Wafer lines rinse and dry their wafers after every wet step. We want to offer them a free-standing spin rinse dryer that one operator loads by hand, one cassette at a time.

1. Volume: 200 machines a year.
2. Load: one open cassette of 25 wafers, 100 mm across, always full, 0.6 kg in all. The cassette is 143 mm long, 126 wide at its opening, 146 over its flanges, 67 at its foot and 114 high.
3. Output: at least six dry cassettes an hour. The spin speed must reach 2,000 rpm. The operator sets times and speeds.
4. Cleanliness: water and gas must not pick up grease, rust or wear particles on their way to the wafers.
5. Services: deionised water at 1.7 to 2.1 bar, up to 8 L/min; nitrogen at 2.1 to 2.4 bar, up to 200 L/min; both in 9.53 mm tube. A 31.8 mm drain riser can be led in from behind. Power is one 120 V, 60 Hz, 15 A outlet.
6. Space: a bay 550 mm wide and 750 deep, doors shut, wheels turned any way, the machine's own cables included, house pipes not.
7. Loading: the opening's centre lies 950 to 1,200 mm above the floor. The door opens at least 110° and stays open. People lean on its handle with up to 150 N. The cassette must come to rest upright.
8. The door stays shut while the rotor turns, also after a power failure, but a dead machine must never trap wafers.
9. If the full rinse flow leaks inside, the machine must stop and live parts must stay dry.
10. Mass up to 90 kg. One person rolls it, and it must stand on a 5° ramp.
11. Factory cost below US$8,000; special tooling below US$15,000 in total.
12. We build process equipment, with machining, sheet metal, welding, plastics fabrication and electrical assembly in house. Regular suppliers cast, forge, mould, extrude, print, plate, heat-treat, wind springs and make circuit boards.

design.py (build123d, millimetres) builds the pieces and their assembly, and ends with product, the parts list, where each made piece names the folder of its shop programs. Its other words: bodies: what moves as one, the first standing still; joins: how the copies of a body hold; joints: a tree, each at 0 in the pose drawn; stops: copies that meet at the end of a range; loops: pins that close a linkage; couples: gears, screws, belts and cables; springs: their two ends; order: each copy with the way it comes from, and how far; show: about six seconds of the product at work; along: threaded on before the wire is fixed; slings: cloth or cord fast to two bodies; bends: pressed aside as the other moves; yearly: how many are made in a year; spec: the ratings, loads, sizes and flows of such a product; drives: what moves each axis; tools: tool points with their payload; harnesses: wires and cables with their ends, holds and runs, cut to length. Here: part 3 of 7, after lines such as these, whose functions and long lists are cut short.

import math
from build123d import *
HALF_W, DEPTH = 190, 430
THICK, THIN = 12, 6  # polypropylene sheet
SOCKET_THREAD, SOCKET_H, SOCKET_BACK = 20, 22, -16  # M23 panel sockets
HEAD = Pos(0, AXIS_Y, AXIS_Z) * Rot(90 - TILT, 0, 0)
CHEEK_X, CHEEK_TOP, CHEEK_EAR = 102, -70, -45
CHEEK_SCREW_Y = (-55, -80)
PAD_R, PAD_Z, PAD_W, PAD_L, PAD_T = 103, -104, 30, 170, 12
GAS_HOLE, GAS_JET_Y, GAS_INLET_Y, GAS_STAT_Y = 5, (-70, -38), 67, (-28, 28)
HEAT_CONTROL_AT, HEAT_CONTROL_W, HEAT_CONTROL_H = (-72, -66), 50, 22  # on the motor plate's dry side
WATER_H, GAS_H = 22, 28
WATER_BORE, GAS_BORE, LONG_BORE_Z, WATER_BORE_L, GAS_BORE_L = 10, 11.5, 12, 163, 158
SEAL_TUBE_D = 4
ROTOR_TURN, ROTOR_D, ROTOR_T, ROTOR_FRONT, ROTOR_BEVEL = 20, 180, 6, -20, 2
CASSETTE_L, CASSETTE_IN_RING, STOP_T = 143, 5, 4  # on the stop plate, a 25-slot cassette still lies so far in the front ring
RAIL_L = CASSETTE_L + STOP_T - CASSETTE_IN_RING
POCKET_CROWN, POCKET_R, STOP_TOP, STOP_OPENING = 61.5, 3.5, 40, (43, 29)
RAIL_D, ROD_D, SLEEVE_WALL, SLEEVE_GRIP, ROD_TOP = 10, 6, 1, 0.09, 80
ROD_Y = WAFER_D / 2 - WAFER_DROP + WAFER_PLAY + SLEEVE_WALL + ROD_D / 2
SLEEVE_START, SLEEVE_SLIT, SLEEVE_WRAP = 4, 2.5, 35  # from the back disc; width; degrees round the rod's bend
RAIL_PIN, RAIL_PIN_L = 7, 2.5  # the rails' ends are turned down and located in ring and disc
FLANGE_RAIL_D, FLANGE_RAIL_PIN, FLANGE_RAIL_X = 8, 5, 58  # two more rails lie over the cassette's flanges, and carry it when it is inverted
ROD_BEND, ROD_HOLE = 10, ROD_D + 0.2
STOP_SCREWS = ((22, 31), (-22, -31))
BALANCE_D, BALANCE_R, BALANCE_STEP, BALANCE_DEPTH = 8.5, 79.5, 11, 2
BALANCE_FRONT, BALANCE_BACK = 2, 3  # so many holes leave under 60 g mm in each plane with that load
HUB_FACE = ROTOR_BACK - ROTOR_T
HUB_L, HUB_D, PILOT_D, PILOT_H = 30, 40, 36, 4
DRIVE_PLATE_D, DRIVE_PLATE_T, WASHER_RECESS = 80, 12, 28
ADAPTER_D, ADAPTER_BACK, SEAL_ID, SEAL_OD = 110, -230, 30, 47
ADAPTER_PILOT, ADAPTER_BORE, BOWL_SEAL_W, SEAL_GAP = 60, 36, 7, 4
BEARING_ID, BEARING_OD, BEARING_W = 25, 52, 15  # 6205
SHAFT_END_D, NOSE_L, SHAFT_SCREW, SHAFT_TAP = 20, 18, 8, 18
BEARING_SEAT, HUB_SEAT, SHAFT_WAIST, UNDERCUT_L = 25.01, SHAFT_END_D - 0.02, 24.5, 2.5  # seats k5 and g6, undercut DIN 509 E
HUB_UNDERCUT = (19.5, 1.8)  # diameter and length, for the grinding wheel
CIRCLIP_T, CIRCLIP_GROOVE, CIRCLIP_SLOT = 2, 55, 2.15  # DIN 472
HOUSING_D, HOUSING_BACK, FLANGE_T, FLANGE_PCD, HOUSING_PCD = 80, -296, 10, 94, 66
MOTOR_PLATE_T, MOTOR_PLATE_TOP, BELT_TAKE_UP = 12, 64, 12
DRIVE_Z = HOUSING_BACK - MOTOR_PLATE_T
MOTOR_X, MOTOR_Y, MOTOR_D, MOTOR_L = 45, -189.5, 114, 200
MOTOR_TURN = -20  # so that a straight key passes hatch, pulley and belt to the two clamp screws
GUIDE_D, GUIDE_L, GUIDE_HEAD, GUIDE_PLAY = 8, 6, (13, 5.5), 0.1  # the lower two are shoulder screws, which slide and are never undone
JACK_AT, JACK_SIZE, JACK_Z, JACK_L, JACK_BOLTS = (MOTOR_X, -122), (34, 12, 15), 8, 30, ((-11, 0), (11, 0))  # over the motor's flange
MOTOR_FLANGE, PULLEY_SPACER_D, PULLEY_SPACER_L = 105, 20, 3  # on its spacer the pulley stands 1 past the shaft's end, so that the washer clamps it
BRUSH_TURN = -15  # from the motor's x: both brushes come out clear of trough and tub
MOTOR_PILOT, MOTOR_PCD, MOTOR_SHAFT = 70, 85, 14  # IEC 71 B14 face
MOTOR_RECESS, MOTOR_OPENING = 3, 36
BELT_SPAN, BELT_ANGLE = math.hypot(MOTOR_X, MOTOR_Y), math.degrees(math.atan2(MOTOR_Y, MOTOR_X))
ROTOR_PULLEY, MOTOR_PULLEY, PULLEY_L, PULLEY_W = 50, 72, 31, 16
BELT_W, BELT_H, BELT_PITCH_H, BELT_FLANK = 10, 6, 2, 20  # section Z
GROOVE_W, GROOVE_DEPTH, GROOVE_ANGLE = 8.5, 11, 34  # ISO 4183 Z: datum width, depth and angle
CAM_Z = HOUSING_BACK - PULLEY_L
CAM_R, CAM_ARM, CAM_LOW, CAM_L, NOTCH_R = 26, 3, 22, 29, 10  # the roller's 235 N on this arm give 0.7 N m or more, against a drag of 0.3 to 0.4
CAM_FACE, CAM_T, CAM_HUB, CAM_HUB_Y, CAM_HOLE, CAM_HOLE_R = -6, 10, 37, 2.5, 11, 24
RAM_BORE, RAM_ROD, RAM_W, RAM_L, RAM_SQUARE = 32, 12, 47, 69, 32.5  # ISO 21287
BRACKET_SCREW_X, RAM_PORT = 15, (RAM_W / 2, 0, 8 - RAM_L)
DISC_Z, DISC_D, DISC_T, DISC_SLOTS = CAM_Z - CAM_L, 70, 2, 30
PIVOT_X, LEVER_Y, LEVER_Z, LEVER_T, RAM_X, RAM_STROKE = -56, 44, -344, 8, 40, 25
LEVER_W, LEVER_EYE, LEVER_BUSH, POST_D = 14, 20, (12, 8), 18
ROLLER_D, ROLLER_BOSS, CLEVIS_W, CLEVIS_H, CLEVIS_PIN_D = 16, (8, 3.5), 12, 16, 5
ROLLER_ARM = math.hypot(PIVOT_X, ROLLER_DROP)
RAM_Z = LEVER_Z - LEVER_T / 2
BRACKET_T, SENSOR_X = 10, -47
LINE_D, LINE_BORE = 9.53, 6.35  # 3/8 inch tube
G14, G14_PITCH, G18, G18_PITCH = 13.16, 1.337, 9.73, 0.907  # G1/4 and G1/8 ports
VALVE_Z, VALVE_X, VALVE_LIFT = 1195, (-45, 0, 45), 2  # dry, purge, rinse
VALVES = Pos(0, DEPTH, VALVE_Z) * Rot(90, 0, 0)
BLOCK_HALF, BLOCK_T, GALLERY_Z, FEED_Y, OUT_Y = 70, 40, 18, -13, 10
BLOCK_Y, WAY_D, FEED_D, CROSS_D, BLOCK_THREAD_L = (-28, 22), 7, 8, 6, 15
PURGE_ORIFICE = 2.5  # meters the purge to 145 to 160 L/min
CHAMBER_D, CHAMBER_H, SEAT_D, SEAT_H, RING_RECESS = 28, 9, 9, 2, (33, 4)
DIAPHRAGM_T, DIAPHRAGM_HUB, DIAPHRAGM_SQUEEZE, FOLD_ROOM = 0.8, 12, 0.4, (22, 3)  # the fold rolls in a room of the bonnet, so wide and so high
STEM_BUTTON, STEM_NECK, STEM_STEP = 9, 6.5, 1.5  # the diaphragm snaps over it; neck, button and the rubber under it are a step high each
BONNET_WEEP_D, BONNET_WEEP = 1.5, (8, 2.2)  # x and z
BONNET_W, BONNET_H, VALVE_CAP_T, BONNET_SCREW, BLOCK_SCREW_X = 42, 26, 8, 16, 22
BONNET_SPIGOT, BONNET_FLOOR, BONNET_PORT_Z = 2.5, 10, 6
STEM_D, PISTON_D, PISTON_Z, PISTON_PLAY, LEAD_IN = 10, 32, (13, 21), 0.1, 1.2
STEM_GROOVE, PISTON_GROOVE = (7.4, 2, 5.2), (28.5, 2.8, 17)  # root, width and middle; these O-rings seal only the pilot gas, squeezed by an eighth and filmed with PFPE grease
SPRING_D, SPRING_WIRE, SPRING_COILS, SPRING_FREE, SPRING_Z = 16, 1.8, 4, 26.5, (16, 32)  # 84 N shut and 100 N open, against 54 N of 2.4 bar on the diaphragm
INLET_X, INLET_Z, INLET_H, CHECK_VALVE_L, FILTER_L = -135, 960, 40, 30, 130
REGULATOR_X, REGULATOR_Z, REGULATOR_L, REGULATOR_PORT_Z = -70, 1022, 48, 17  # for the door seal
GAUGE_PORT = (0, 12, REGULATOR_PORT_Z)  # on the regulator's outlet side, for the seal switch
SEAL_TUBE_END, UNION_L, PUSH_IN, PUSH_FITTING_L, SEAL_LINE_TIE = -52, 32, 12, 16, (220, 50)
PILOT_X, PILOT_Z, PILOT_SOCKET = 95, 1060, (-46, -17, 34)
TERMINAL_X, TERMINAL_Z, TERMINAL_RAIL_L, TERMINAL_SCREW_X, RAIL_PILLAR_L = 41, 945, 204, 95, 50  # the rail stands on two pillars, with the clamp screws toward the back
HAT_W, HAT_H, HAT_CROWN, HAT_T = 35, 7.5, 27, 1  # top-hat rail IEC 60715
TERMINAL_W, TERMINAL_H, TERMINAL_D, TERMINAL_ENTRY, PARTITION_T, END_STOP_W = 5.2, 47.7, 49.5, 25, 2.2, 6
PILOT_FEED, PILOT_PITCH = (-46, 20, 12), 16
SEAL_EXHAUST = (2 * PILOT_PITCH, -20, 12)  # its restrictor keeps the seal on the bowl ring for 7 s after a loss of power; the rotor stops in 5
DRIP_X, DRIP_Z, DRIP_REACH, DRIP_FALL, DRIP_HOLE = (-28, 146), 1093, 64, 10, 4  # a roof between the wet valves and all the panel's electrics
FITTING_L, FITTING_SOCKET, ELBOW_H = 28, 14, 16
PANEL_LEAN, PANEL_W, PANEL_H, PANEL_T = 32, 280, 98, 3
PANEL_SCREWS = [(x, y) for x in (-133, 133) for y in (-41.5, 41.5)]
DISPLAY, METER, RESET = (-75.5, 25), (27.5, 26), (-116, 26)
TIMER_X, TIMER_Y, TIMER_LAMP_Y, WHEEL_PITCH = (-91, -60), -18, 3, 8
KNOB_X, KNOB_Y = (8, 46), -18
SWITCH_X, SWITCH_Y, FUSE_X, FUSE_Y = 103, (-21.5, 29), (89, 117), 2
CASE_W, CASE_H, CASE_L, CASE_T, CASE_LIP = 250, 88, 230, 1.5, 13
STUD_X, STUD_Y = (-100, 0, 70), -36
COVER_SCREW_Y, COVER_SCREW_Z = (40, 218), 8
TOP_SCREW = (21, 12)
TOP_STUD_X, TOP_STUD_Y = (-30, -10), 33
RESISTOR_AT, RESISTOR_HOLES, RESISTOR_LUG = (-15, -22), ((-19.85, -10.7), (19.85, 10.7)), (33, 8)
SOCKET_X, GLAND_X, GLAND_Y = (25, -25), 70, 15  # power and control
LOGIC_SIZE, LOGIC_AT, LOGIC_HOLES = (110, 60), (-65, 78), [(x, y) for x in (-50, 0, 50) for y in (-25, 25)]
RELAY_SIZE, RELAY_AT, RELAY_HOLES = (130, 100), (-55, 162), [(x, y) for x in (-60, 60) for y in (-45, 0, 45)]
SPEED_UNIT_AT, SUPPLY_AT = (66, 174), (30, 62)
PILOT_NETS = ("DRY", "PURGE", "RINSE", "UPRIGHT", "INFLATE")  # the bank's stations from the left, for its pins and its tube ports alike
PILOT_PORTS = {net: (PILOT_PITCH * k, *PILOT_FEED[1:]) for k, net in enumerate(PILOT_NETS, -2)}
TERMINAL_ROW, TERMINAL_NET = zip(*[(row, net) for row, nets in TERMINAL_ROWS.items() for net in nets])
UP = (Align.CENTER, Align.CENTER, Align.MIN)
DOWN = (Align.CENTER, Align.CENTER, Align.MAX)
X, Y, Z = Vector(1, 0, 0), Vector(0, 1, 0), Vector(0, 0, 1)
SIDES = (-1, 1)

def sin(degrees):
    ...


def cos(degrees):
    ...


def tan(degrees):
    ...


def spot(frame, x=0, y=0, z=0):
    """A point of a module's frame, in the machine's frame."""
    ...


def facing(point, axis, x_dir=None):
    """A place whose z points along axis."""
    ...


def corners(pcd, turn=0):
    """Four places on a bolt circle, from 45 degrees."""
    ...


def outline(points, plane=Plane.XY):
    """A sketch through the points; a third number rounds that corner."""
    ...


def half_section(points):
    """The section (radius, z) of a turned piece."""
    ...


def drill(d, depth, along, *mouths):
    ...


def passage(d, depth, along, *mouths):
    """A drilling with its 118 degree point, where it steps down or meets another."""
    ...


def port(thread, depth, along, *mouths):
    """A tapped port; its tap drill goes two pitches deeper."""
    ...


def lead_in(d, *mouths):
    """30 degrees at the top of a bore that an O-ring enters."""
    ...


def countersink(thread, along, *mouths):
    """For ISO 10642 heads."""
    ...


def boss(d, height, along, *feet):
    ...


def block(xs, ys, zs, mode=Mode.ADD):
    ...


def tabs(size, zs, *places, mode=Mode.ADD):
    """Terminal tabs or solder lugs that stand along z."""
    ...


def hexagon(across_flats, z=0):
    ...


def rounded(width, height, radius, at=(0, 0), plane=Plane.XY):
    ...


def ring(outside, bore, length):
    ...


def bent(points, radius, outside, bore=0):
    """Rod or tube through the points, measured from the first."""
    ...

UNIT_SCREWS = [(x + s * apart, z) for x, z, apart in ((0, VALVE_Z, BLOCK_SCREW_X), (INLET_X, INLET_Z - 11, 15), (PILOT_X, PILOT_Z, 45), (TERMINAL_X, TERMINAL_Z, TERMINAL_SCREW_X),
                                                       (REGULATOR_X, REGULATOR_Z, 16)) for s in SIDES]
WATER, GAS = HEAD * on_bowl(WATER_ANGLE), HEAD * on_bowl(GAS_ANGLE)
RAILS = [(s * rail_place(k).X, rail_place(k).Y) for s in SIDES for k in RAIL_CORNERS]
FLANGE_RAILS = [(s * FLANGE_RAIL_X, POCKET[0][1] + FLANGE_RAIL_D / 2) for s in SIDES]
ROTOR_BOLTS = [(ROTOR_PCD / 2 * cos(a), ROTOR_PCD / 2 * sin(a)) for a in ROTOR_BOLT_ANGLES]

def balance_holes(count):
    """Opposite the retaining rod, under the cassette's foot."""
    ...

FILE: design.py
def make_rotor_back_disc():
    bolts = [(x, y, ROTOR_T) for x, y in ROTOR_BOLTS]
    with BuildPart() as disc:
        add(ring(ROTOR_D, PILOT_D, ROTOR_T))
        drill(6.6, ROTOR_T, -Z, *bolts)
        countersink(6, -Z, *bolts)
        drill(4, ROTOR_T, Z, *[(x, y, 0) for x, y in STOP_SCREWS])
        drill(RAIL_PIN, ROTOR_T, Z, *[(x, y, 0) for x, y in RAILS])
        drill(FLANGE_RAIL_PIN, ROTOR_T, Z, *[(x, y, 0) for x, y in FLANGE_RAILS])
        drill(ROD_HOLE, ROTOR_T, Z, (0, ROD_Y, 0))
        drill(BALANCE_D, ROTOR_T, Z, *balance_holes(BALANCE_BACK))
    return disc.part


def rotor_rail(d, pin):
    """Its shoulders set the rotor's length; origin on the back disc's rear face."""
    with BuildPart() as rail:
        Cylinder(pin / 2 - 0.05, ROTOR_T + RAIL_L + RAIL_PIN_L, align=UP)
        chamfer(rail.edges().filter_by(GeomType.CIRCLE), 0.5)
        boss(d, RAIL_L, Z, (0, 0, ROTOR_T))
        chamfer(rail.edges().filter_by(GeomType.CIRCLE).group_by(SortBy.RADIUS)[-1], 0.5)
    return rail.part


def make_rotor_rail():
    return rotor_rail(RAIL_D, RAIL_PIN)


def make_flange_rail():
    return rotor_rail(FLANGE_RAIL_D, FLANGE_RAIL_PIN)


ROD_REACH = RAIL_L + ROTOR_T - ROD_D / 2
ROD_PATH = [(0, 0, 0), (0, 0, ROD_REACH), (0, ROD_TOP - ROD_Y, ROD_REACH)]


def make_retaining_rod():
    """Keeps the wafers in their slots while the rotor turns slowly."""
    return bent(ROD_PATH, ROD_BEND, ROD_D)


def make_rod_sleeve():
    """Snaps on once the rotor is welded and polished. Its slit looks outward, so speed presses it on and throws the water out; origin where the rod's bend starts."""
    with BuildPart() as sleeve:
        with BuildSketch(mode=Mode.PRIVATE) as section:
            Circle(ROD_D / 2 + SLEEVE_WALL)
            Circle((ROD_D - SLEEVE_GRIP) / 2, mode=Mode.SUBTRACT)
            Rectangle(SLEEVE_SLIT, ROD_D, align=(Align.CENTER, Align.MIN), mode=Mode.SUBTRACT)
        extrude(section.sketch, ROD_REACH - ROD_BEND - ROTOR_T - SLEEVE_START, dir=-Z)
        revolve(section.sketch, Axis((0, ROD_BEND, 0), -X), SLEEVE_WRAP)
    return sleeve.part


def make_stop_plate():
    screws = [(x, y, STOP_T) for x, y in STOP_SCREWS]
    right = [(62, STOP_TOP, 4), (62, 22, 4), (72, 20, 4), (72, -24.5, 4), (55, -24.5, 4), (46, -41, 4), (35.5, -45.5, 4), (32.5, -63.5, 4)]
    with BuildPart() as plate:
        extrude(outline(right + [(-p[0], *p[1:]) for p in right[::-1]]), STOP_T, dir=Z)
        extrude(rounded(*STOP_OPENING, 2), STOP_T, mode=Mode.SUBTRACT)
        drill(4.5, STOP_T, -Z, *screws)
        countersink(4, -Z, *screws)
    return plate.part


# ---------------------------------------------------------------- spindle, drive and positioner, all

SHAFT_NOSE = HUB_FACE - HUB_L + NOSE_L
SHAFT_TAIL = DISC_Z - DISC_T + 0.5
NOSE_KEY, TAIL_KEY, MOTOR_KEY = (6, 14, SHAFT_NOSE - 9), (6, 50, CAM_Z), (5, 20, -17)  # width, length, middle; DIN 6885 A
JACK = HEAD * Pos(*JACK_AT, HOUSING_BACK)


def key_seat(shaft_d, width, length, middle):
    """The seat of a parallel key on the shaft's -y side."""
    with BuildSketch(Plane.XZ.offset(shaft_d / 2 - width / 2 - 0.5), mode=Mode.PRIVATE) as sketch:
        with Locations((0, middle)):
            SlotOverall(length, width, rotation=90)
    return sketch.sketch


def keyway_floor(shaft_d, width):
    return shaft_d / 2 + width / 2 - 0.2


def keyway(shaft_d, width, zs):
    block((-width / 2, width / 2), (0, -keyway_floor(shaft_d, width)), zs, Mode.SUBTRACT)


def parallel_key(shaft_d, width, length):
    with BuildPart() as key:
        extrude(key_seat(shaft_d, width, length, 0), width)
    return key.part


def make_shaft():
    """Origin on the front bearing's shoulder. 17-4PH closes the flux of the magnetic-fluid seal, and is hard under the lip."""
    end, land, seat, waist = HUB_SEAT / 2, SEAL_ID / 2, BEARING_SEAT / 2, SHAFT_WAIST / 2
    nose, back, tail = SHAFT_NOSE - ADAPTER_BACK, HOUSING_BACK - ADAPTER_BACK, SHAFT_TAIL - ADAPTER_BACK
    front_seat, rear_seat = -BEARING_W - 3, back + BEARING_W + 3
    neck, relief, collar, step = HUB_UNDERCUT[0] / 2, HUB_UNDERCUT[1], nose - NOSE_L, back + 1
    section = [(0, nose), (end - 0.5, nose), (end, nose - 0.5), (end, collar + relief), (neck, collar + relief - 1), (neck, collar), (land - 0.7, collar), (land, collar - 2), (land, 0),
               (waist, 0), (waist, 1 - UNDERCUT_L), (seat, -UNDERCUT_L), (seat, front_seat), (waist, front_seat - 1), (waist, rear_seat + 1), (seat, rear_seat),
               (seat, back + 2), (seat - 0.5, step), (neck, step), (neck, step - relief + 1), (end, step - relief), (end, tail + 0.5), (end - 0.5, tail), (0, tail)]
    with BuildPart() as shaft:
        revolve(half_section(section), Axis.Z)
        for width, length, middle in (NOSE_KEY, TAIL_KEY):
            extrude(key_seat(SHAFT_END_D, width, length, middle - ADAPTER_BACK), width, mode=Mode.SUBTRACT)
        drill(SHAFT_SCREW, SHAFT_TAP, -Z, (0, 0, nose))
        drill(SHAFT_SCREW, SHAFT_TAP, Z, (0, 0, tail))
    return shaft.part


def make_drive_plate():
    bore, pilot, rim, hub = SHAFT_END_D / 2, PILOT_D / 2 - 0.02, DRIVE_PLATE_D / 2, HUB_D / 2
    recess, floor = WASHER_RECESS / 2, NOSE_L - HUB_L + 0.5
    section = [(bore, floor), (recess, floor), (recess, PILOT_H), (pilot - 0.5, PILOT_H), (pilot, PILOT_H - 0.5), (pilot, 0), (rim, 0), (rim, -DRIVE_PLATE_T),
               (hub, -DRIVE_PLATE_T, 2), (hub, -HUB_L), (bore + 0.6, -HUB_L), (bore, 0.6 - HUB_L)]
    with BuildPart() as plate:
        revolve(half_section(section), Axis.Z)
        keyway(SHAFT_END_D, NOSE_KEY[0], (-HUB_L, floor))
        drill(6, DRIVE_PLATE_T, -Z, *[(x, y, 0) for x, y in ROTOR_BOLTS])
    return plate.part


def make_bearing_housing():
    """The rear bearing lies between the circlip and the motor plate; the front one floats."""
    seat, pilot, back = BEARING_OD / 2, ADAPTER_PILOT / 2 - 0.02, HOUSING_BACK - ADAPTER_BACK
    section = [(seat + 0.5, 2.5), (pilot - 0.5, 2.5), (pilot, 2), (pilot, 0), (ADAPTER_D / 2, 0), (ADAPTER_D / 2, -FLANGE_T), (HOUSING_D / 2, -FLANGE_T, 1), (HOUSING_D / 2, back),
               (seat + 0.5, back), (seat, back + 1), (seat, 1.5)]
    with BuildPart() as housing:
        revolve(half_section(section), Axis.Z)
        drill(CIRCLIP_GROOVE, CIRCLIP_SLOT, -Z, (0, 0, back + BEARING_W + CIRCLIP_T))
        drill(6.6, FLANGE_T, -Z, *[(x, y, 0) for x, y in corners(FLANGE_PCD)])
        drill(6, 13, Z, *[(x, y, back) for x, y in corners(HOUSING_PCD)])
    return housing.part


def make_circlip():
    outer = CIRCLIP_GROOVE / 2
    lugs = [(s * (outer - 3.6) * sin(17), (3.6 - outer) * cos(17)) for s in SIDES]
    with BuildPart() as clip:
        with BuildSketch():
            Circle(outer)
            with Locations((0, -0.9)):
                Circle(outer - 3.8, mode=Mode.SUBTRACT)
            Rectangle(14, outer, align=(Align.CENTER, Align.MAX), mode=Mode.SUBTRACT)
            with Locations(*lugs):
                Circle(3.2)
                Circle(1.25, mode=Mode.SUBTRACT)
        extrude(amount=CIRCLIP_T)
    return clip.part


def make_bearing_spacer():
    return ring(31, BEARING_ID + 0.1, ADAPTER_BACK - HOUSING_BACK - 2 * BEARING_W)


def make_bowl_seal():
    r, outer = SEAL_ID / 2, SEAL_OD / 2
    with BuildPart() as seal:
        revolve(half_section([(outer, 0), (outer, BOWL_SEAL_W), (r + 4, BOWL_SEAL_W), (r + 3, 3), (r + 0.8, 6.5), (r, 6.5), (r, 5), (r + 2.5, 2), (r + 2.5, 0)]), Axis.Z)
    return seal.part


def belt_slots(width, places, z=0):
    """The motor slides along the belt, to tension it."""
    with BuildSketch(Plane.XY.offset(z), mode=Mode.PRIVATE) as sketch:
        with Locations(*[(MOTOR_X + x, MOTOR_Y + y) for x, y in places]):
            SlotCenterToCenter(BELT_TAKE_UP, width, rotation=BELT_ANGLE)
    return sketch.sketch


def make_motor_plate():
    left, foot, notch = MOTOR_X - 50, MOTOR_Y - 54, -92
    screws = corners(MOTOR_PCD, MOTOR_TURN)
    edge = [(-70, MOTOR_PLATE_TOP, 8), (-CHEEK_X, -30, 8), (-CHEEK_X, notch), (left, notch, 10), (left, foot, 12), (CHEEK_X - 10, foot, 12), (CHEEK_X, notch), (CHEEK_X, -30, 8), (76, MOTOR_PLATE_TOP, 8)]
    with BuildPart() as plate:
        extrude(outline(edge), MOTOR_PLATE_T, dir=Z)
        drill(BEARING_OD - 6, MOTOR_PLATE_T, Z, (0, 0, 0))
        drill(6.6, MOTOR_PLATE_T, Z, *[(x, y, 0) for x, y in corners(HOUSING_PCD)])
        drill(11, 6, Z, *[(x, y, 0) for x, y in corners(HOUSING_PCD)])
        extrude(belt_slots(MOTOR_OPENING, [(0, 0)]), MOTOR_PLATE_T, mode=Mode.SUBTRACT)
        extrude(belt_slots(MOTOR_PILOT + 0.2, [(0, 0)], MOTOR_PLATE_T), -MOTOR_RECESS, mode=Mode.SUBTRACT)
        for places, shank, head, land in ((screws[:2], 6.6, 11, 6), (screws[2:], GUIDE_D + 0.4, GUIDE_HEAD[0] + 1, GUIDE_L - GUIDE_PLAY)):
            extrude(belt_slots(shank, places), MOTOR_PLATE_T, mode=Mode.SUBTRACT)
            extrude(belt_slots(head, places), MOTOR_PLATE_T - land, mode=Mode.SUBTRACT)
        drill(5, MOTOR_PLATE_T, Z, (PIVOT_X, LEVER_Y, 0), (SENSOR_X, 0, 0), (*HEAT_CONTROL_AT, 0), *[Vector(JACK_AT) + Vector(bolt) for bolt in JACK_BOLTS])
        for s in SIDES:
            drill(6, 16, -s * X, *[(s * CHEEK_X, y, MOTOR_PLATE_T / 2) for y in CHEEK_SCREW_Y])
            drill(5, 14, -Y, (RAM_X + s * BRACKET_SCREW_X, MOTOR_PLATE_TOP, MOTOR_PLATE_T / 2))
    return plate.part


def make_motor_case():
    """Origin on its face; the shaft points to -z."""
    r = MOTOR_D / 2
    section = [(MOTOR_OPENING / 2, -2.5), (MOTOR_PILOT / 2, -2.5), (MOTOR_PILOT / 2, 0), (MOTOR_FLANGE / 2, 0), (MOTOR_FLANGE / 2, 14), (r, 18), (r, MOTOR_L - 40), (r - 3, MOTOR_L - 40), (r - 3, MOTOR_L, 8), (0, MOTOR_L), (0, 40), (8.55, 40), (8.55, 0), (MOTOR_OPENING / 2, 0)]
    with BuildPart() as case:
        revolve(half_section(section), Axis.Z)
        drill(6, 12, Z, *[(x, y, 0) for x, y in corners(MOTOR_PCD)])
        brushes = X.rotate(Axis.Z, BRUSH_TURN)
        boss(22, MOTOR_D + 6, brushes, Z * (MOTOR_L - 24) - brushes * (r + 3))  # brush caps
        block((-r - 14, -r + 6), (-18, 18), (100, 145))  # terminal box
    return case.part


def make_motor_shaft():
    """IEC 71: 14 x 30, with its shoulder in the flange's face."""
    with BuildPart() as shaft:
        revolve(half_section([(0, 39.5), (8.5, 39.5), (8.5, 0), (MOTOR_SHAFT / 2, 0), (MOTOR_SHAFT / 2, -30), (0, -30)]), Axis.Z)
        extrude(key_seat(MOTOR_SHAFT, *MOTOR_KEY), MOTOR_KEY[0], mode=Mode.SUBTRACT)
        drill(5, 12.5, Z, (0, 0, -30))
    return shaft.part


def pulley(pitch_d, bore, key, hub_d, start):
    """One groove; the hub reaches forward to z = start."""
    r, rim, middle = bore / 2, pitch_d / 2 + BELT_PITCH_H, PULLEY_W / 2 - PULLEY_L
    mouth = GROOVE_W / 2 + BELT_PITCH_H * tan(GROOVE_ANGLE / 2)
    root = mouth - GROOVE_DEPTH * tan(GROOVE_ANGLE / 2)
    section = [(r, start - 0.5), (r + 0.5, start), (hub_d / 2, start), (hub_d / 2, PULLEY_W - PULLEY_L, 2), (rim, PULLEY_W - PULLEY_L), (rim, middle + mouth),
               (rim - GROOVE_DEPTH, middle + root), (rim - GROOVE_DEPTH, middle - root), (rim, middle - mouth), (rim, -PULLEY_L), (r, -PULLEY_L)]
    with BuildPart() as part:
        revolve(half_section(section), Axis.Z)
        keyway(bore, key, (-PULLEY_L, start))
    return part.part


def make_rotor_pulley():
    return pulley(ROTOR_PULLEY, SHAFT_END_D, TAIL_KEY[0], 32, 0)


def make_motor_pulley():
    return pulley(MOTOR_PULLEY, MOTOR_SHAFT, MOTOR_KEY[0], 28, -PULLEY_SPACER_L)


def make_pulley_spacer():
    return ring(PULLEY_SPACER_D, MOTOR_SHAFT + 0.1, PULLEY_SPACER_L)


def make_jack_block():
    """Its screw pushes the motor down its slots; origin on the motor plate."""
    with BuildPart() as jack:
        Box(*JACK_SIZE, align=UP)
        drill(6, JACK_SIZE[1], -Y, (0, JACK_SIZE[1] / 2, JACK_Z))
        drill(5.5, JACK_SIZE[2], Z, *[(x, y, 0) for x, y in JACK_BOLTS])
    return jack.part


def make_drive_belt():
    r1, r2 = ROTOR_PULLEY / 2, MOTOR_PULLEY / 2
    slope = math.degrees(math.asin((r1 - r2) / BELT_SPAN))
    top1, top2 = (r1 * sin(slope), r1 * cos(slope)), (BELT_SPAN + r2 * sin(slope), r2 * cos(slope))
    low, inside = BELT_W / 2 - BELT_H * tan(BELT_FLANK), BELT_PITCH_H - BELT_H
    with BuildPart() as belt:
        with BuildLine() as pitch_line:
            Line(top1, top2)
            ThreePointArc(top2, (BELT_SPAN + r2, 0), (top2[0], -top2[1]))
            Line((top2[0], -top2[1]), (top1[0], -top1[1]))
            ThreePointArc((top1[0], -top1[1]), (-r1, 0), top1)
        across = Plane(origin=(*top1, 0), x_dir=(sin(slope), cos(slope), 0), z_dir=(cos(slope), -sin(slope), 0))
        sweep(outline([(BELT_PITCH_H, -BELT_W / 2), (BELT_PITCH_H, BELT_W / 2), (inside, low), (inside, -low)], across), path=pitch_line.wire())
    return belt.part

def make_positioner_cam():
    """A heart, which the roller turns from any angle into its notch, where the cassette stands upright. Four holes and the offset hub balance it."""
    with BuildPart() as cam:
        boss(CAM_HUB, CAM_L, -Z, (0, CAM_HUB_Y, 0))
        with BuildSketch(Plane.XY.offset(CAM_FACE)) as track:
            with BuildLine():
                wide = CAM_R + 2 * CAM_ARM
                CenterArc((CAM_ARM, -CAM_ARM), CAM_R, 0, math.degrees(math.acos(-CAM_ARM / CAM_R)))
                CenterArc((-CAM_ARM, -CAM_ARM), wide, 0, -math.degrees(math.acos(CAM_ARM / wide)))
                mirror(about=Plane.YZ)
            make_face()
            with Locations((0, CAM_LOW + NOTCH_R)):
                Circle(NOTCH_R, mode=Mode.SUBTRACT)
            fillet(track.vertices().group_by(Axis.Y)[-1], 3)
            with PolarLocations(CAM_HOLE_R, 4, 225, 120):
                Circle(CAM_HOLE / 2, mode=Mode.SUBTRACT)
        extrude(amount=-CAM_T)
        drill(SHAFT_END_D, CAM_L, -Z, (0, 0, 0))
        keyway(SHAFT_END_D, TAIL_KEY[0], (-CAM_L, 0))
    return cam.part


def make_speed_disc():
    with BuildPart() as disc:
        with BuildSketch():
            Circle(DISC_D / 2)
            Circle(SHAFT_END_D / 2 + 0.1, mode=Mode.SUBTRACT)
            with PolarLocations(DISC_D / 2 - 2, DISC_SLOTS):
                Rectangle(8, 3, mode=Mode.SUBTRACT)
        extrude(amount=-DISC_T)
    return disc.part


def make_sensor_post():
    return ring(12, 5.5, DRIVE_Z - DISC_Z - 6)


def make_speed_sensor():
    with BuildPart() as sensor:
        block((-6, 20), (-6, 6), (-8, 6))
        block((10, 20), (-6, 6), (-3.5, 1.5), Mode.SUBTRACT)
        drill(5.3, 14, Z, (0, 0, -8))
    return sensor.part


def make_lever_post():
    shoulder, journal = LEVER_Z - DRIVE_Z, LEVER_BUSH[1] / 2 - 0.02
    end = shoulder - LEVER_T - 0.2
    with BuildPart() as post:
        revolve(half_section([(0, 0), (POST_D / 2, 0), (POST_D / 2, shoulder), (journal, shoulder), (journal, end), (0, end)]), Axis.Z)
        drill(5.3, -end, -Z, (0, 0, 0))
    return post.part


def make_positioner_lever():
    reach = RAM_X - PIVOT_X
    with BuildPart() as lever:
        with BuildSketch() as sketch:
            Circle(LEVER_EYE / 2)
            with Locations((reach / 2 + 2, 0)):
                SlotCenterToCenter(reach + 4, LEVER_W)
            fillet(sketch.vertices().filter_by_position(Axis.X, 1, LEVER_EYE / 2), 8)
            Circle(LEVER_BUSH[0] / 2, mode=Mode.SUBTRACT)
            with Locations((reach + 1.5, 0)):
                SlotCenterToCenter(5, CLEVIS_PIN_D + 0.15, mode=Mode.SUBTRACT)
        extrude(amount=-LEVER_T)
        boss(*ROLLER_BOSS, Z, (ROLLER_ARM, 0, 0))
        drill(5, LEVER_T + ROLLER_BOSS[1], Z, (ROLLER_ARM, 0, -LEVER_T))
    return lever.part


RAM_SCREWS = [(a * RAM_SQUARE / 2, b * RAM_SQUARE / 2) for a in SIDES for b in SIDES]
RAM_SHOULDER = 6
CLEVIS_PIN, CLEVIS_ROOT, CLEVIS_GAP = MOTOR_PLATE_TOP + BRACKET_T - LEVER_Y, 13, LEVER_T + 0.6


def make_cylinder_bracket():
    seat = DRIVE_Z + MOTOR_PLATE_T / 2 - RAM_Z
    with BuildPart() as bracket:
        block((-RAM_W / 2, RAM_W / 2), (-RAM_W / 2, seat + MOTOR_PLATE_T / 2), (0, BRACKET_T))
        fillet(bracket.edges().filter_by(Axis.Z), 3)
        drill(20, BRACKET_T, Z, (0, 0, 0))
        drill(6.6, BRACKET_T, Z, *[(x, y, 0) for x, y in RAM_SCREWS])
        drill(5.5, BRACKET_T, Z, *[(s * BRACKET_SCREW_X, seat, 0) for s in SIDES])
    return bracket.part


def make_cylinder_body():
    """Origin on its front face."""
    with BuildPart() as body:
        extrude(rounded(RAM_W, RAM_W, 5), -RAM_L)
        drill(RAM_ROD + 0.1, 14, -Z, (0, 0, 0))
        drill(RAM_BORE, RAM_STROKE + 10, -Z, (0, 0, -14))
        drill(6, 12, -Z, *[(x, y, 0) for x, y in RAM_SCREWS])
        drill(G18, 7.5, -X, RAM_PORT)
    return body.part


def make_cylinder_rod():
    back, piston, r = -14 - RAM_STROKE, RAM_BORE / 2 - 0.05, RAM_ROD / 2
    with BuildPart() as rod:
        revolve(half_section([(0, back - 10), (piston, back - 10), (piston, back), (r, back), (r, RAM_SHOULDER), (4, RAM_SHOULDER), (4, RAM_SHOULDER + 10), (0, RAM_SHOULDER + 10)]), Axis.Z)
    return rod.part


def make_clevis():
    pin = CLEVIS_PIN - RAM_SHOULDER
    with BuildPart() as clevis:
        Box(CLEVIS_W, CLEVIS_H, pin + CLEVIS_W / 2, align=UP)
        with Locations((0, 0, CLEVIS_ROOT)):
            Box(CLEVIS_W, CLEVIS_GAP, pin, align=UP, mode=Mode.SUBTRACT)
        drill(8, CLEVIS_ROOT, Z, (0, 0, 0))
        drill(CLEVIS_PIN_D, CLEVIS_H, Y, (0, -CLEVIS_H / 2, pin))
    return clevis.part


# ---------------------------------------------------------------- valves and lines, all

BONNET_SCREWS = [(a * BONNET_SCREW, b * BONNET_SCREW) for a in SIDES for b in SIDES]


def make_valve_block():
    """Three seats. Nitrogen lies under the dry and purge seats, water under the rinse seat; purge and rinse share an outlet."""
    dry, purge, rinse = VALVE_X
    floor = BLOCK_T - CHAMBER_H
    feed, dry_out, rinse_out = (-BLOCK_HALF, FEED_Y, GALLERY_Z), (-BLOCK_HALF, OUT_Y, GALLERY_Z), (BLOCK_HALF, OUT_Y, GALLERY_Z)
    taps = [(x, BLOCK_Y[0], GALLERY_Z) for x in (dry, purge)]  # the pressure switch and the pilot feed close these
    with BuildPart() as body:
        block((-BLOCK_HALF, BLOCK_HALF), BLOCK_Y, (0, BLOCK_T))
        for x in VALVE_X:
            drill(CHAMBER_D, CHAMBER_H, -Z, (x, 0, BLOCK_T))
            drill(*RING_RECESS, -Z, (x, 0, BLOCK_T))
            boss(SEAT_D, SEAT_H, Z, (x, 0, floor))
            passage(WAY_D, BLOCK_T - GALLERY_Z + 4, -Z, (x, 0, BLOCK_T))
            drill(PURGE_ORIFICE if x == purge else CROSS_D, floor - GALLERY_Z, -Z, (x, OUT_Y, floor))
            drill(4, 12, -Z, *[(x + u, v, BLOCK_T) for u, v in BONNET_SCREWS])
        passage(FEED_D, BLOCK_HALF + purge + 4, X, feed)
        passage(WAY_D, BLOCK_HALF + dry + 4, X, dry_out)
        passage(WAY_D, BLOCK_HALF - purge + 4, -X, rinse_out)
        drill(CROSS_D, -BLOCK_Y[0], Y, *taps)
        port(G18, 8, Y, *taps)
        port(G14, 10, X, feed, dry_out)
        port(G14, 10, -X, rinse_out)
        port(G14, 10, Z, (rinse, 0, 0))
        drill(5, BLOCK_THREAD_L, Z, *[(s * BLOCK_SCREW_X, 0, 0) for s in SIDES])
    return body.part


def make_valve_bonnet():
    """Its spigot clamps the diaphragm's rim. Pilot gas enters under the piston and lifts it; the room between diaphragm and stem seal weeps downward."""
    pilot = (0, -BONNET_W / 2, BONNET_PORT_Z)
    with BuildPart() as bonnet:
        extrude(rounded(BONNET_W, BONNET_W, 4), BONNET_H)
        Cylinder(RING_RECESS[0] / 2 - 0.05, BONNET_SPIGOT, align=DOWN)
        drill(FOLD_ROOM[0], FOLD_ROOM[1] + BONNET_SPIGOT, Z, (0, 0, -BONNET_SPIGOT))
        drill(BONNET_WEEP_D, BONNET_W / 2 - 4, Y, (BONNET_WEEP[0], -BONNET_W / 2, BONNET_WEEP[1]))
        drill(STEM_D, BONNET_H + BONNET_SPIGOT, -Z, (0, 0, BONNET_H))
        drill(PISTON_D, BONNET_H - BONNET_FLOOR, -Z, (0, 0, BONNET_H))
        lead_in(STEM_D, (0, 0, BONNET_FLOOR))
        lead_in(PISTON_D, (0, 0, BONNET_H))
        drill(4.5, BONNET_H, Z, *[(x, y, 0) for x, y in BONNET_SCREWS])
        port(5, 6, Y, pilot)
        passage(2.5, 13, Y, pilot)
        drill(2, BONNET_FLOOR - BONNET_PORT_Z, -Z, (0, -9.5, BONNET_FLOOR))
    return bonnet.part


def make_valve_piston():
    """Its stem ends in a button for the diaphragm; origin on the bonnet's foot, shut."""
    under, top = PISTON_Z
    with BuildPart() as piston:
        boss(STEM_D - PISTON_PLAY, under + BONNET_SPIGOT, Z, (0, 0, -BONNET_SPIGOT))
        boss(STEM_NECK, STEM_STEP, -Z, (0, 0, -BONNET_SPIGOT))
        boss(STEM_BUTTON, STEM_STEP, -Z, (0, 0, -BONNET_SPIGOT - STEM_STEP))
        boss(PISTON_D - PISTON_PLAY, top - under, Z, (0, 0, under))
        drill(SPRING_D + 1, top - SPRING_Z[0], -Z, (0, 0, top))
        for root, width, middle in (STEM_GROOVE, PISTON_GROOVE):
            with BuildSketch(Plane.XY.offset(middle)):
                Circle(PISTON_D / 2)
                Circle(root / 2, mode=Mode.SUBTRACT)
            extrude(amount=width / 2, both=True, mode=Mode.SUBTRACT)
    return piston.part


def make_valve_diaphragm():
    """Its hub shuts the seat, and its fold parts water and gas from all that slides; origin on the bonnet's foot, shut, with the rim unsqueezed."""
    top, face, ledge = -BONNET_SPIGOT, SEAT_H - CHAMBER_H, -RING_RECESS[1] - DIAPHRAGM_SQUEEZE / 2
    hub, wall, neck, button = DIAPHRAGM_HUB / 2, FOLD_ROOM[0] / 2, STEM_NECK / 2, STEM_BUTTON / 2
    rim, edge, crest = CHAMBER_D / 2 + 0.2, RING_RECESS[0] / 2 - 0.3, top + DIAPHRAGM_SQUEEZE / 2
    fold = (wall - hub + DIAPHRAGM_T) / 2
    with BuildPart() as diaphragm:
        with BuildSketch(Plane.XZ):
            with Locations((wall - fold, top)):
                Circle(fold)
                Circle(fold - DIAPHRAGM_T, mode=Mode.SUBTRACT)
                Rectangle(2 * fold, fold, align=(Align.CENTER, Align.MAX), mode=Mode.SUBTRACT)
            Polygon((0, face), (hub, face), (hub, top), (neck, top), (neck, top - STEM_STEP), (button, top - STEM_STEP), (button, top - 2 * STEM_STEP), (0, top - 2 * STEM_STEP), align=None)
            Polygon((wall - DIAPHRAGM_T, top), (wall - DIAPHRAGM_T, top - DIAPHRAGM_T), (rim, top - DIAPHRAGM_T), (rim, ledge), (edge, ledge), (edge, crest), (rim, crest), (rim, top), align=None)
        revolve(axis=Axis.Z)
    return diaphragm.part


def make_valve_cap():
    """Its spigot stops the piston."""
    spigot = BONNET_H - PISTON_Z[1] - VALVE_LIFT
    with BuildPart() as cap:
        extrude(rounded(BONNET_W, BONNET_W, 4), VALVE_CAP_T)
        Cylinder(PISTON_D / 2 - 0.1, spigot, align=DOWN)
        drill(SPRING_D + 1, spigot + SPRING_Z[1] - BONNET_H, Z, (0, 0, -spigot))
        drill(2, VALVE_CAP_T, Z, (0, 0, 0))  # vent
        drill(4.5, VALVE_CAP_T, Z, *[(x, y, 0) for x, y in BONNET_SCREWS])
    return cap.part


def make_valve_spring():
    """The room that the fitted coil takes"""
    return ring(SPRING_D, SPRING_D - 2 * SPRING_WIRE, SPRING_Z[1] - SPRING_Z[0])


def make_inlet_block():
    """Takes the nitrogen from behind the rear panel up through the check valve into the filter."""
    outlet = (0, INLET_H / 2, GALLERY_Z)
    with BuildPart() as inlet:
        Box(42, INLET_H, 30, align=UP)
        port(G14, 10, Z, (0, 0, 0))
        passage(FEED_D, GALLERY_Z + 4, Z, (0, 0, 0))
        port(G14, 9, -Y, outlet)
        drill(WAY_D, INLET_H / 2, -Y, outlet)
        drill(5, BLOCK_THREAD_L, Z, *[(x - INLET_X, z - INLET_Z, 0) for x, z in UNIT_SCREWS[2:4]])
    return inlet.part


def make_check_valve():
    with BuildPart() as valve:
        Cylinder(G14 / 2, 7, align=DOWN)
        extrude(hexagon(19), CHECK_VALVE_L)
        drill(LINE_BORE, CHECK_VALVE_L + 7, -Z, (0, 0, CHECK_VALVE_L))
        drill(G14, 10, -Z, (0, 0, CHECK_VALVE_L))
    return valve.part


def make_seal_regulator():
    with BuildPart() as regulator:
        extrude(rounded(REGULATOR_L, 24, 3), 24)
        revolve(half_section([(0, 24), (10, 24), (10, 36), (7, 40), (7, 43), (9, 43), (9, 54, 2), (0, 54)]), Axis.Z)
        for s in SIDES:
            drill(4, PUSH_IN, -s * X, (s * REGULATOR_L / 2, 0, REGULATOR_PORT_Z))
        drill(G18, 8, -Y, GAUGE_PORT)
        drill(5, 10, Z, *[(x - REGULATOR_X, 0, 0) for x, _ in UNIT_SCREWS[8:]])
    return regulator.part


def make_seal_union():
    with BuildPart() as union:
        Cylinder(4.5, UNION_L, align=DOWN)
        drill(2.4, UNION_L, -Z, (0, 0, 0))
        drill(SEAL_TUBE_D, PUSH_IN, -Z, (0, 0, 0), (0, 0, PUSH_IN - UNION_L))
    return union.part


def make_gas_filter():
    section = [(3.2, -7), (G14 / 2, -7), (G14 / 2, 0), (10, 0), (10, 8), (17, 12), (17, FILTER_L - 26), (9, FILTER_L - 20), (9, FILTER_L), (LINE_D / 2, FILTER_L), (LINE_D / 2, FILTER_L - FITTING_SOCKET), (3.2, FILTER_L - FITTING_SOCKET)]
    with BuildPart() as can:
        revolve(half_section(section), Axis.Z)
    return can.part


def make_tube_fitting(length=FITTING_L):
    """G1/4 to 3/8 inch tube."""
    with BuildPart() as fitting:
        Cylinder(G14 / 2, 7, align=DOWN)
        extrude(hexagon(17), length - 22)
        Cylinder(7.5, length, align=UP)
        extrude(hexagon(17, length), -12)
        drill(LINE_BORE, length + 7, -Z, (0, 0, length))
        drill(LINE_D, FITTING_SOCKET, -Z, (0, 0, length))
    return fitting.part


def make_tube_elbow():
    """G1/4 to 3/8 inch tube, swivelling; the tube leaves along +x."""
    with BuildPart() as elbow:
        Cylinder(G14 / 2, 7, align=DOWN)
        extrude(hexagon(17), 6)
        Box(14, 16, ELBOW_H + 8, align=UP)
        boss(15, FITTING_L, X, (0, 0, ELBOW_H))
        boss(18, 12, -X, (FITTING_L, 0, ELBOW_H))
        drill(7, ELBOW_H + 11, Z, (0, 0, -7))
        drill(LINE_BORE, FITTING_L, X, (0, 0, ELBOW_H))
        drill(LINE_D, FITTING_SOCKET, -X, (FITTING_L, 0, ELBOW_H))
    return elbow.part


def pilot_fitting(thread, length, across_flats=None):
    """Push-in fitting for 4 mm tube; a round one is turned by a key inside."""
    with BuildPart() as fitting:
        Cylinder(thread / 2, length, align=DOWN)
        Cylinder(4.4, PUSH_FITTING_L, align=UP)
        if across_flats:
            extrude(hexagon(across_flats), 5)
        else:
            extrude(hexagon(2.5), PUSH_FITTING_L, mode=Mode.SUBTRACT)
        drill(2.4, PUSH_FITTING_L + length, -Z, (0, 0, PUSH_FITTING_L))
        drill(4, PUSH_IN, -Z, (0, 0, PUSH_FITTING_L))
    return fitting.part


def make_pressure_switch():
    with BuildPart() as switch:
        Cylinder(G18 / 2, 7, align=DOWN)
        extrude(hexagon(14), 6)
        boss(28, 24, Z, (0, 0, 6))
        tabs((4.8, 0.8), (30, 38), (-6, 0), (6, 0))
    return switch.part


def make_pilot_bank():
    """Five solenoid pilots on a base, with their tube ports upward and their socket downward."""
    x, y, z = PILOT_SOCKET
    with BuildPart() as bank:
        Box(105, 40, 20, align=UP)
        with Locations((0, 0, 20)):
            with GridLocations(PILOT_PITCH, 0, len(PILOT_NETS), 1):
                Box(15, 34, 30, align=UP)
        block((x - 5.5, x + 5.5), (y, -y), (20, z + 10))
        block((x - 3.6, x + 3.6), (y, y + 6.2), (z - 6.6, z + 6.6), Mode.SUBTRACT)
        drill(4, 12, -Y, *PILOT_PORTS.values(), PILOT_FEED)
        drill(5, 5, Y, SEAL_EXHAUST)
        drill(5, 10, Z, *[(x - PILOT_X, 0, 0) for x, _ in UNIT_SCREWS[4:6]])
    return bank.part


def make_seal_restrictor():
    with BuildPart() as restrictor:
        Cylinder(2.5, 4, align=DOWN)
        extrude(hexagon(8), 4)
        Cylinder(3, 8, align=UP)
    return restrictor.part


DRIP_SECTION = [(y, z / cos(DRIP_FALL) + y * tan(DRIP_FALL)) for y, z in ((0, 0), (0, THIN), (-DRIP_REACH, THIN), (-DRIP_REACH, 0))]


def make_drip_roof():
    """Welded tight to the rear panel; it sheds a leak in front of pilots and terminals, into the tub. The pilot hoses fill its holes."""
    with BuildPart() as roof:
        extrude(outline(DRIP_SECTION, Plane.YZ.offset(DRIP_X[0])), DRIP_X[1] - DRIP_X[0], dir=X)
        drill(DRIP_HOLE, 2 * THIN, -Z, *[(PILOT_X + x, -z, THIN) for x, _, z in (*PILOT_PORTS.values(), PILOT_FEED)])
    return roof.part


TERMINAL_COUNT, FIRST_MAINS, FIRST_EARTH = len(TERMINAL_NET), TERMINAL_ROW.index("heaters"), TERMINAL_ROW.index("earth")
TERMINAL_HALF = TERMINAL_COUNT * TERMINAL_W / 2 + PARTITION_T
TERMINAL_AT = [TERMINAL_W * (k + 0.5) + PARTITION_T * (k >= FIRST_MAINS) - TERMINAL_HALF for k in range(TERMINAL_COUNT)]
BRIDGED = {ways: [TERMINAL_NET.index(net) for net in nets] for ways, nets in ((2, ("0V", "DOOR", "PRESSURE", "BOWL HEAT")), (3, ("HEAT N",)))}
FUNNEL_L, FERRULE_L, CLAMP_SCREW_Y, CURRENT_BAR_Z = 3, 5, 14.5, (TERMINAL_ENTRY + 1.1, TERMINAL_ENTRY + 2.5)
BRIDGE_SHAFT, BRIDGE_PIN = (2.5, 1, TERMINAL_D - CURRENT_BAR_Z[1]), (2.54, 1)  # the split pin springs in its shaft


def make_terminal_rail():
    w, crown = HAT_W / 2, HAT_CROWN / 2
    right = [(crown, 0), (crown, HAT_H - HAT_T), (w, HAT_H - HAT_T), (w, HAT_H), (crown - HAT_T, HAT_H), (crown - HAT_T, HAT_T)]
    with BuildPart() as rail:
        extrude(outline(right + [(-y, z) for y, z in right[::-1]], Plane.YZ), TERMINAL_RAIL_L / 2, both=True)
        drill(5.3, HAT_T, Z, *[(s * TERMINAL_SCREW_X, 0, 0) for s in SIDES])
    return rail.part


def make_rail_pillar():
    with BuildPart() as pillar:
        extrude(hexagon(8), RAIL_PILLAR_L)
        drill(5, 12, Z, (0, 0, 0), (0, 0, RAIL_PILLAR_L - 12))
    return pillar.part


def rail_block(width, depth, half=TERMINAL_H / 2):
    """Its lips take the rail's flanges; origin on the rail's back."""
    slot, lip = HAT_W / 2 + 0.1, HAT_H - HAT_T - 0.2
    right = [(slot, HAT_H), (slot, lip), (16, lip), (16, 2), (half, 2), (half, depth - 10.5), (half - 5, depth - 10.5), (half - 7, depth)]
    with BuildPart() as part:
        extrude(outline(right + [(-y, z) for y, z in right[::-1]], Plane.YZ), width / 2, both=True)
    return part.part


def make_terminal_bar(earth=False):
    """The current bar with a screw cage at each end; an earth terminal's has a foot on the rail."""
    mouth = TERMINAL_H / 2 - FUNNEL_L
    with BuildPart() as bar:
        block((-1.8, 1.8), (CLAMP_SCREW_Y - 3, mouth - 0.5), (TERMINAL_ENTRY - 3, TERMINAL_ENTRY + 5))
        block((-1.2, 1.2), (mouth - FERRULE_L, mouth), (TERMINAL_ENTRY - 1.1, CURRENT_BAR_Z[0]), Mode.SUBTRACT)
        boss(2.5, 7, Z, (0, CLAMP_SCREW_Y, TERMINAL_ENTRY + 5))
        boss(3.6, 3, Z, (0, CLAMP_SCREW_Y, TERMINAL_ENTRY + 12))
        tabs((0.6, 4), (TERMINAL_ENTRY + 14, TERMINAL_ENTRY + 15), (0, CLAMP_SCREW_Y), mode=Mode.SUBTRACT)
        mirror(about=Plane.XZ)
        tabs((3.2, 2 * CLAMP_SCREW_Y), CURRENT_BAR_Z, (0, 0))
        if earth:
            tabs((2, 10), (HAT_H, CURRENT_BAR_Z[0]), (0, 0))
            tabs((2, HAT_W), (HAT_H, HAT_H + 6), (0, 0))
    return bar.part


def make_terminal(earth=False):
    with BuildPart() as terminal:
        add(rail_block(TERMINAL_W, TERMINAL_D))
        add(make_terminal_bar(earth), mode=Mode.SUBTRACT)
        for s in SIDES:
            for half, depth in ((2.1, FUNNEL_L), (1.8, FUNNEL_L + FERRULE_L)):
                block((-half, half), (s * TERMINAL_H / 2, s * (TERMINAL_H / 2 - depth)), (TERMINAL_ENTRY - 3, TERMINAL_ENTRY + 3), Mode.SUBTRACT)
            drill(3.6, 12, -Z, (0, s * CLAMP_SCREW_Y, TERMINAL_D))
        with Locations((0, 0, TERMINAL_D)):
            Box(*BRIDGE_SHAFT, align=DOWN, mode=Mode.SUBTRACT)
    return terminal.part


def make_end_stop():
    with BuildPart() as stop:
        add(rail_block(END_STOP_W, 35, 22))
        drill(4.4, 12, -Z, (0, 0, 35))
    return stop.part


def bridge(ways):
    """Origin over its first pin."""
    with BuildPart() as part:
        block((-2.2, TERMINAL_W * (ways - 1) + 2.2), (-1.5, 1.5), (0, 3))
        tabs(BRIDGE_PIN, (-BRIDGE_SHAFT[2], 0), *[(TERMINAL_W * k, 0) for k in range(ways)])
    return part.part


INLET = Pos(INLET_X, DEPTH, INLET_Z) * Rot(90, 0, 0)
CHECK_VALVE = INLET * facing((0, INLET_H / 2, GALLERY_Z), Y)
FILTER = CHECK_VALVE * Pos(0, 0, CHECK_VALVE_L)
FEED_FITTING = VALVES * facing((-BLOCK_HALF, FEED_Y, GALLERY_Z), -X, Z)
DRY_ELBOW, RINSE_ELBOW = (VALVES * facing((s * BLOCK_HALF, OUT_Y, GALLERY_Z), s * X, Z) for s in SIDES)
WATER_FITTING = WATER * facing((0, PAD_L / 2, PAD_T + LONG_BORE_Z), Y, X)
GAS_ELBOW = GAS * facing((0, GAS_INLET_Y, PAD_T + GAS_H), Z, Y)
SEATED = FITTING_L - FITTING_SOCKET
FEED_LINE = [spot(FILTER, 0, 0, FILTER_L - FITTING_SOCKET), spot(VALVES, INLET_X, FEED_Y, GALLERY_Z), spot(FEED_FITTING, 0, 0, SEATED)]
WATER_LINE = [spot(RINSE_ELBOW, SEATED, 0, ELBOW_H), spot(RINSE_ELBOW, 75, 0, ELBOW_H), spot(WATER_FITTING, 0, 0, 60), spot(WATER_FITTING, 0, 0, SEATED)]
GAS_LINE = [spot(DRY_ELBOW, SEATED, 0, ELBOW_H), spot(DRY_ELBOW, 75, 0, ELBOW_H), spot(GAS_ELBOW, 70, 0, ELBOW_H), spot(GAS_ELBOW, SEATED, 0, ELBOW_H)]


def make_feed_line():
    return bent(FEED_LINE, 35, LINE_D, LINE_BORE)


def make_water_line():
    return bent(WATER_LINE, 50, LINE_D, LINE_BORE)


def make_gas_line():
    return bent(GAS_LINE, 50, LINE_D, LINE_BORE)


# ---------------------------------------------------------------- controller

DISPLAY_CUT, METER_CUT, TIMER_CUT, SWITCH_CUT = (52, 22), (43, 17), (27, 21), (27, 17)
SPEED_UNIT_HOLES = [(x, y) for x in (-44, 44) for y in (-25, 25)]
SUPPLY_HOLES = [(-27.5, 0), (27.5, 0)]  # a screw may enter by 3 at most
STANDOFFS = [(x + u, y + v) for (x, y), holes in ((LOGIC_AT, LOGIC_HOLES), (RELAY_AT, RELAY_HOLES)) for u, v in holes]
RESISTOR_SCREWS = [(RESISTOR_AT[0] + u, RESISTOR_AT[1] + v) for u, v in RESISTOR_HOLES]
UNDER_SCREWS = [(SPEED_UNIT_AT[0] + u, SPEED_UNIT_AT[1] + v) for u, v in SPEED_UNIT_HOLES] + [(SUPPLY_AT[0], SUPPLY_AT[1] + u) for u, _ in SUPPLY_HOLES]


def make_control_panel():
    with BuildPart() as panel:
        with BuildSketch():
            RectangleRounded(PANEL_W, PANEL_H, 3)
            for size, places in ((DISPLAY_CUT, [DISPLAY]), (METER_CUT, [METER]), (TIMER_CUT, [(x, TIMER_Y) for x in TIMER_X]), (SWITCH_CUT, [(SWITCH_X, y) for y in SWITCH_Y])):
                with Locations(*places):
                    Rectangle(*size, mode=Mode.SUBTRACT)
        extrude(amount=-PANEL_T)
        drill(3.4, PANEL_T, -Z, *[(x, y, 0) for x, y in PANEL_SCREWS])
        drill(7.3, PANEL_T, -Z, *[(x, KNOB_Y, 0) for x in KNOB_X])
        drill(12.7, PANEL_T, -Z, *[(x, FUSE_Y, 0) for x in FUSE_X])
        drill(6, PANEL_T, -Z, (*RESET, 0), *[(x, TIMER_LAMP_Y, 0) for x in TIMER_X])
    return panel.part


def folded(start, end, legs, plane):
    """A U of sheet that lies on v = 0; negative legs hang from it."""
    t = math.copysign(CASE_T, legs[0])
    return outline([(start, legs[0]), (start, 0, 2 * CASE_T), (end, 0, 2 * CASE_T), (end, legs[1]), (end - CASE_T, legs[1]), (end - CASE_T, t, CASE_T), (start + CASE_T, t, CASE_T), (start + CASE_T, legs[0])], plane)


def make_control_tray():
    half = CASE_W / 2 - CASE_T
    with BuildPart() as tray:
        extrude(folded(0, CASE_L, (CASE_LIP, CASE_H - 2), Plane.YZ), half - 5, both=True)
        extrude(folded(-half, half, (CASE_LIP, CASE_LIP), Plane.XZ.offset(-CASE_L / 2)), CASE_L / 2 - 5, both=True)
        drill(3.4, CASE_T, Y, *[(x, 0, CASE_H / 2 + STUD_Y) for x in STUD_X])
        drill(16.2, CASE_T, -Y, (GLAND_X, CASE_L, CASE_H / 2 + GLAND_Y))
        drill(SOCKET_THREAD + 0.2, CASE_T, -Y, *[(x, CASE_L, CASE_H / 2 + GLAND_Y) for x in SOCKET_X])
        drill(3.4, CASE_T, -Y, *[(x, CASE_L, CASE_H / 2 + y) for x, y in RESISTOR_SCREWS])
        drill(4.2, CASE_T, Z, *[(x, y, 0) for x, y in STANDOFFS])
        drill(3.4, CASE_T, Z, *[(x, y, 0) for x, y in UNDER_SCREWS])
        for s in SIDES:
            drill(2.3, CASE_T, -s * X, *[(s * half, y, COVER_SCREW_Z) for y in COVER_SCREW_Y])
    return tray.part


def make_control_cover():
    with BuildPart() as cover:
        extrude(folded(-CASE_W / 2, CASE_W / 2, (2 - CASE_H, 2 - CASE_H), Plane.XZ), CASE_L, dir=Y)
        drill(3.2, CASE_W, X, *[(-CASE_W / 2, y, COVER_SCREW_Z - CASE_H) for y in COVER_SCREW_Y])
        drill(3.2, CASE_T, -Z, (*TOP_SCREW, 0))
        with BuildSketch(Plane.YZ):  # vents
            with Locations((CASE_L / 2, -CASE_H / 2)):
                with GridLocations(12, 0, 10, 1):
                    SlotOverall(44, 4, rotation=90)
        extrude(amount=CASE_W / 2, both=True, mode=Mode.SUBTRACT)
    return cover.part


def make_cover_bracket():
    """On two studs of the panel; it takes the screw in the cover's top"""
    left, right, depth, leg = TOP_STUD_X[0] - 7, TOP_STUD_X[1] + 7, TOP_SCREW[1] + 7, 15
    section = [(0, -leg), (0, 0, 2 * CASE_T), (depth, 0), (depth, -CASE_T), (CASE_T, -CASE_T, CASE_T), (CASE_T, -leg)]
    with BuildPart() as bracket:
        extrude(outline(section, Plane.YZ.offset(left)), right - left, dir=X)
        block((right, TOP_SCREW[0] + 7), (TOP_SCREW[1] - 7, depth), (-CASE_T, 0))
        drill(3.4, CASE_T, Y, *[(x, 0, TOP_STUD_Y + CASE_T - CASE_H / 2) for x in TOP_STUD_X])
        drill(2.3, CASE_T, -Z, (*TOP_SCREW, 0))
    return bracket.part


def make_brake_resistor():
    with BuildPart() as resistor:
        Box(50, 14, 15, align=UP)
        with Locations(*RESISTOR_HOLES):
            Box(10, 7.6, 2, align=UP)
        drill(3.2, 2, Z, *[(x, y, 0) for x, y in RESISTOR_HOLES])
        add(make_resistor_core(), mode=Mode.SUBTRACT)
    return resistor.part
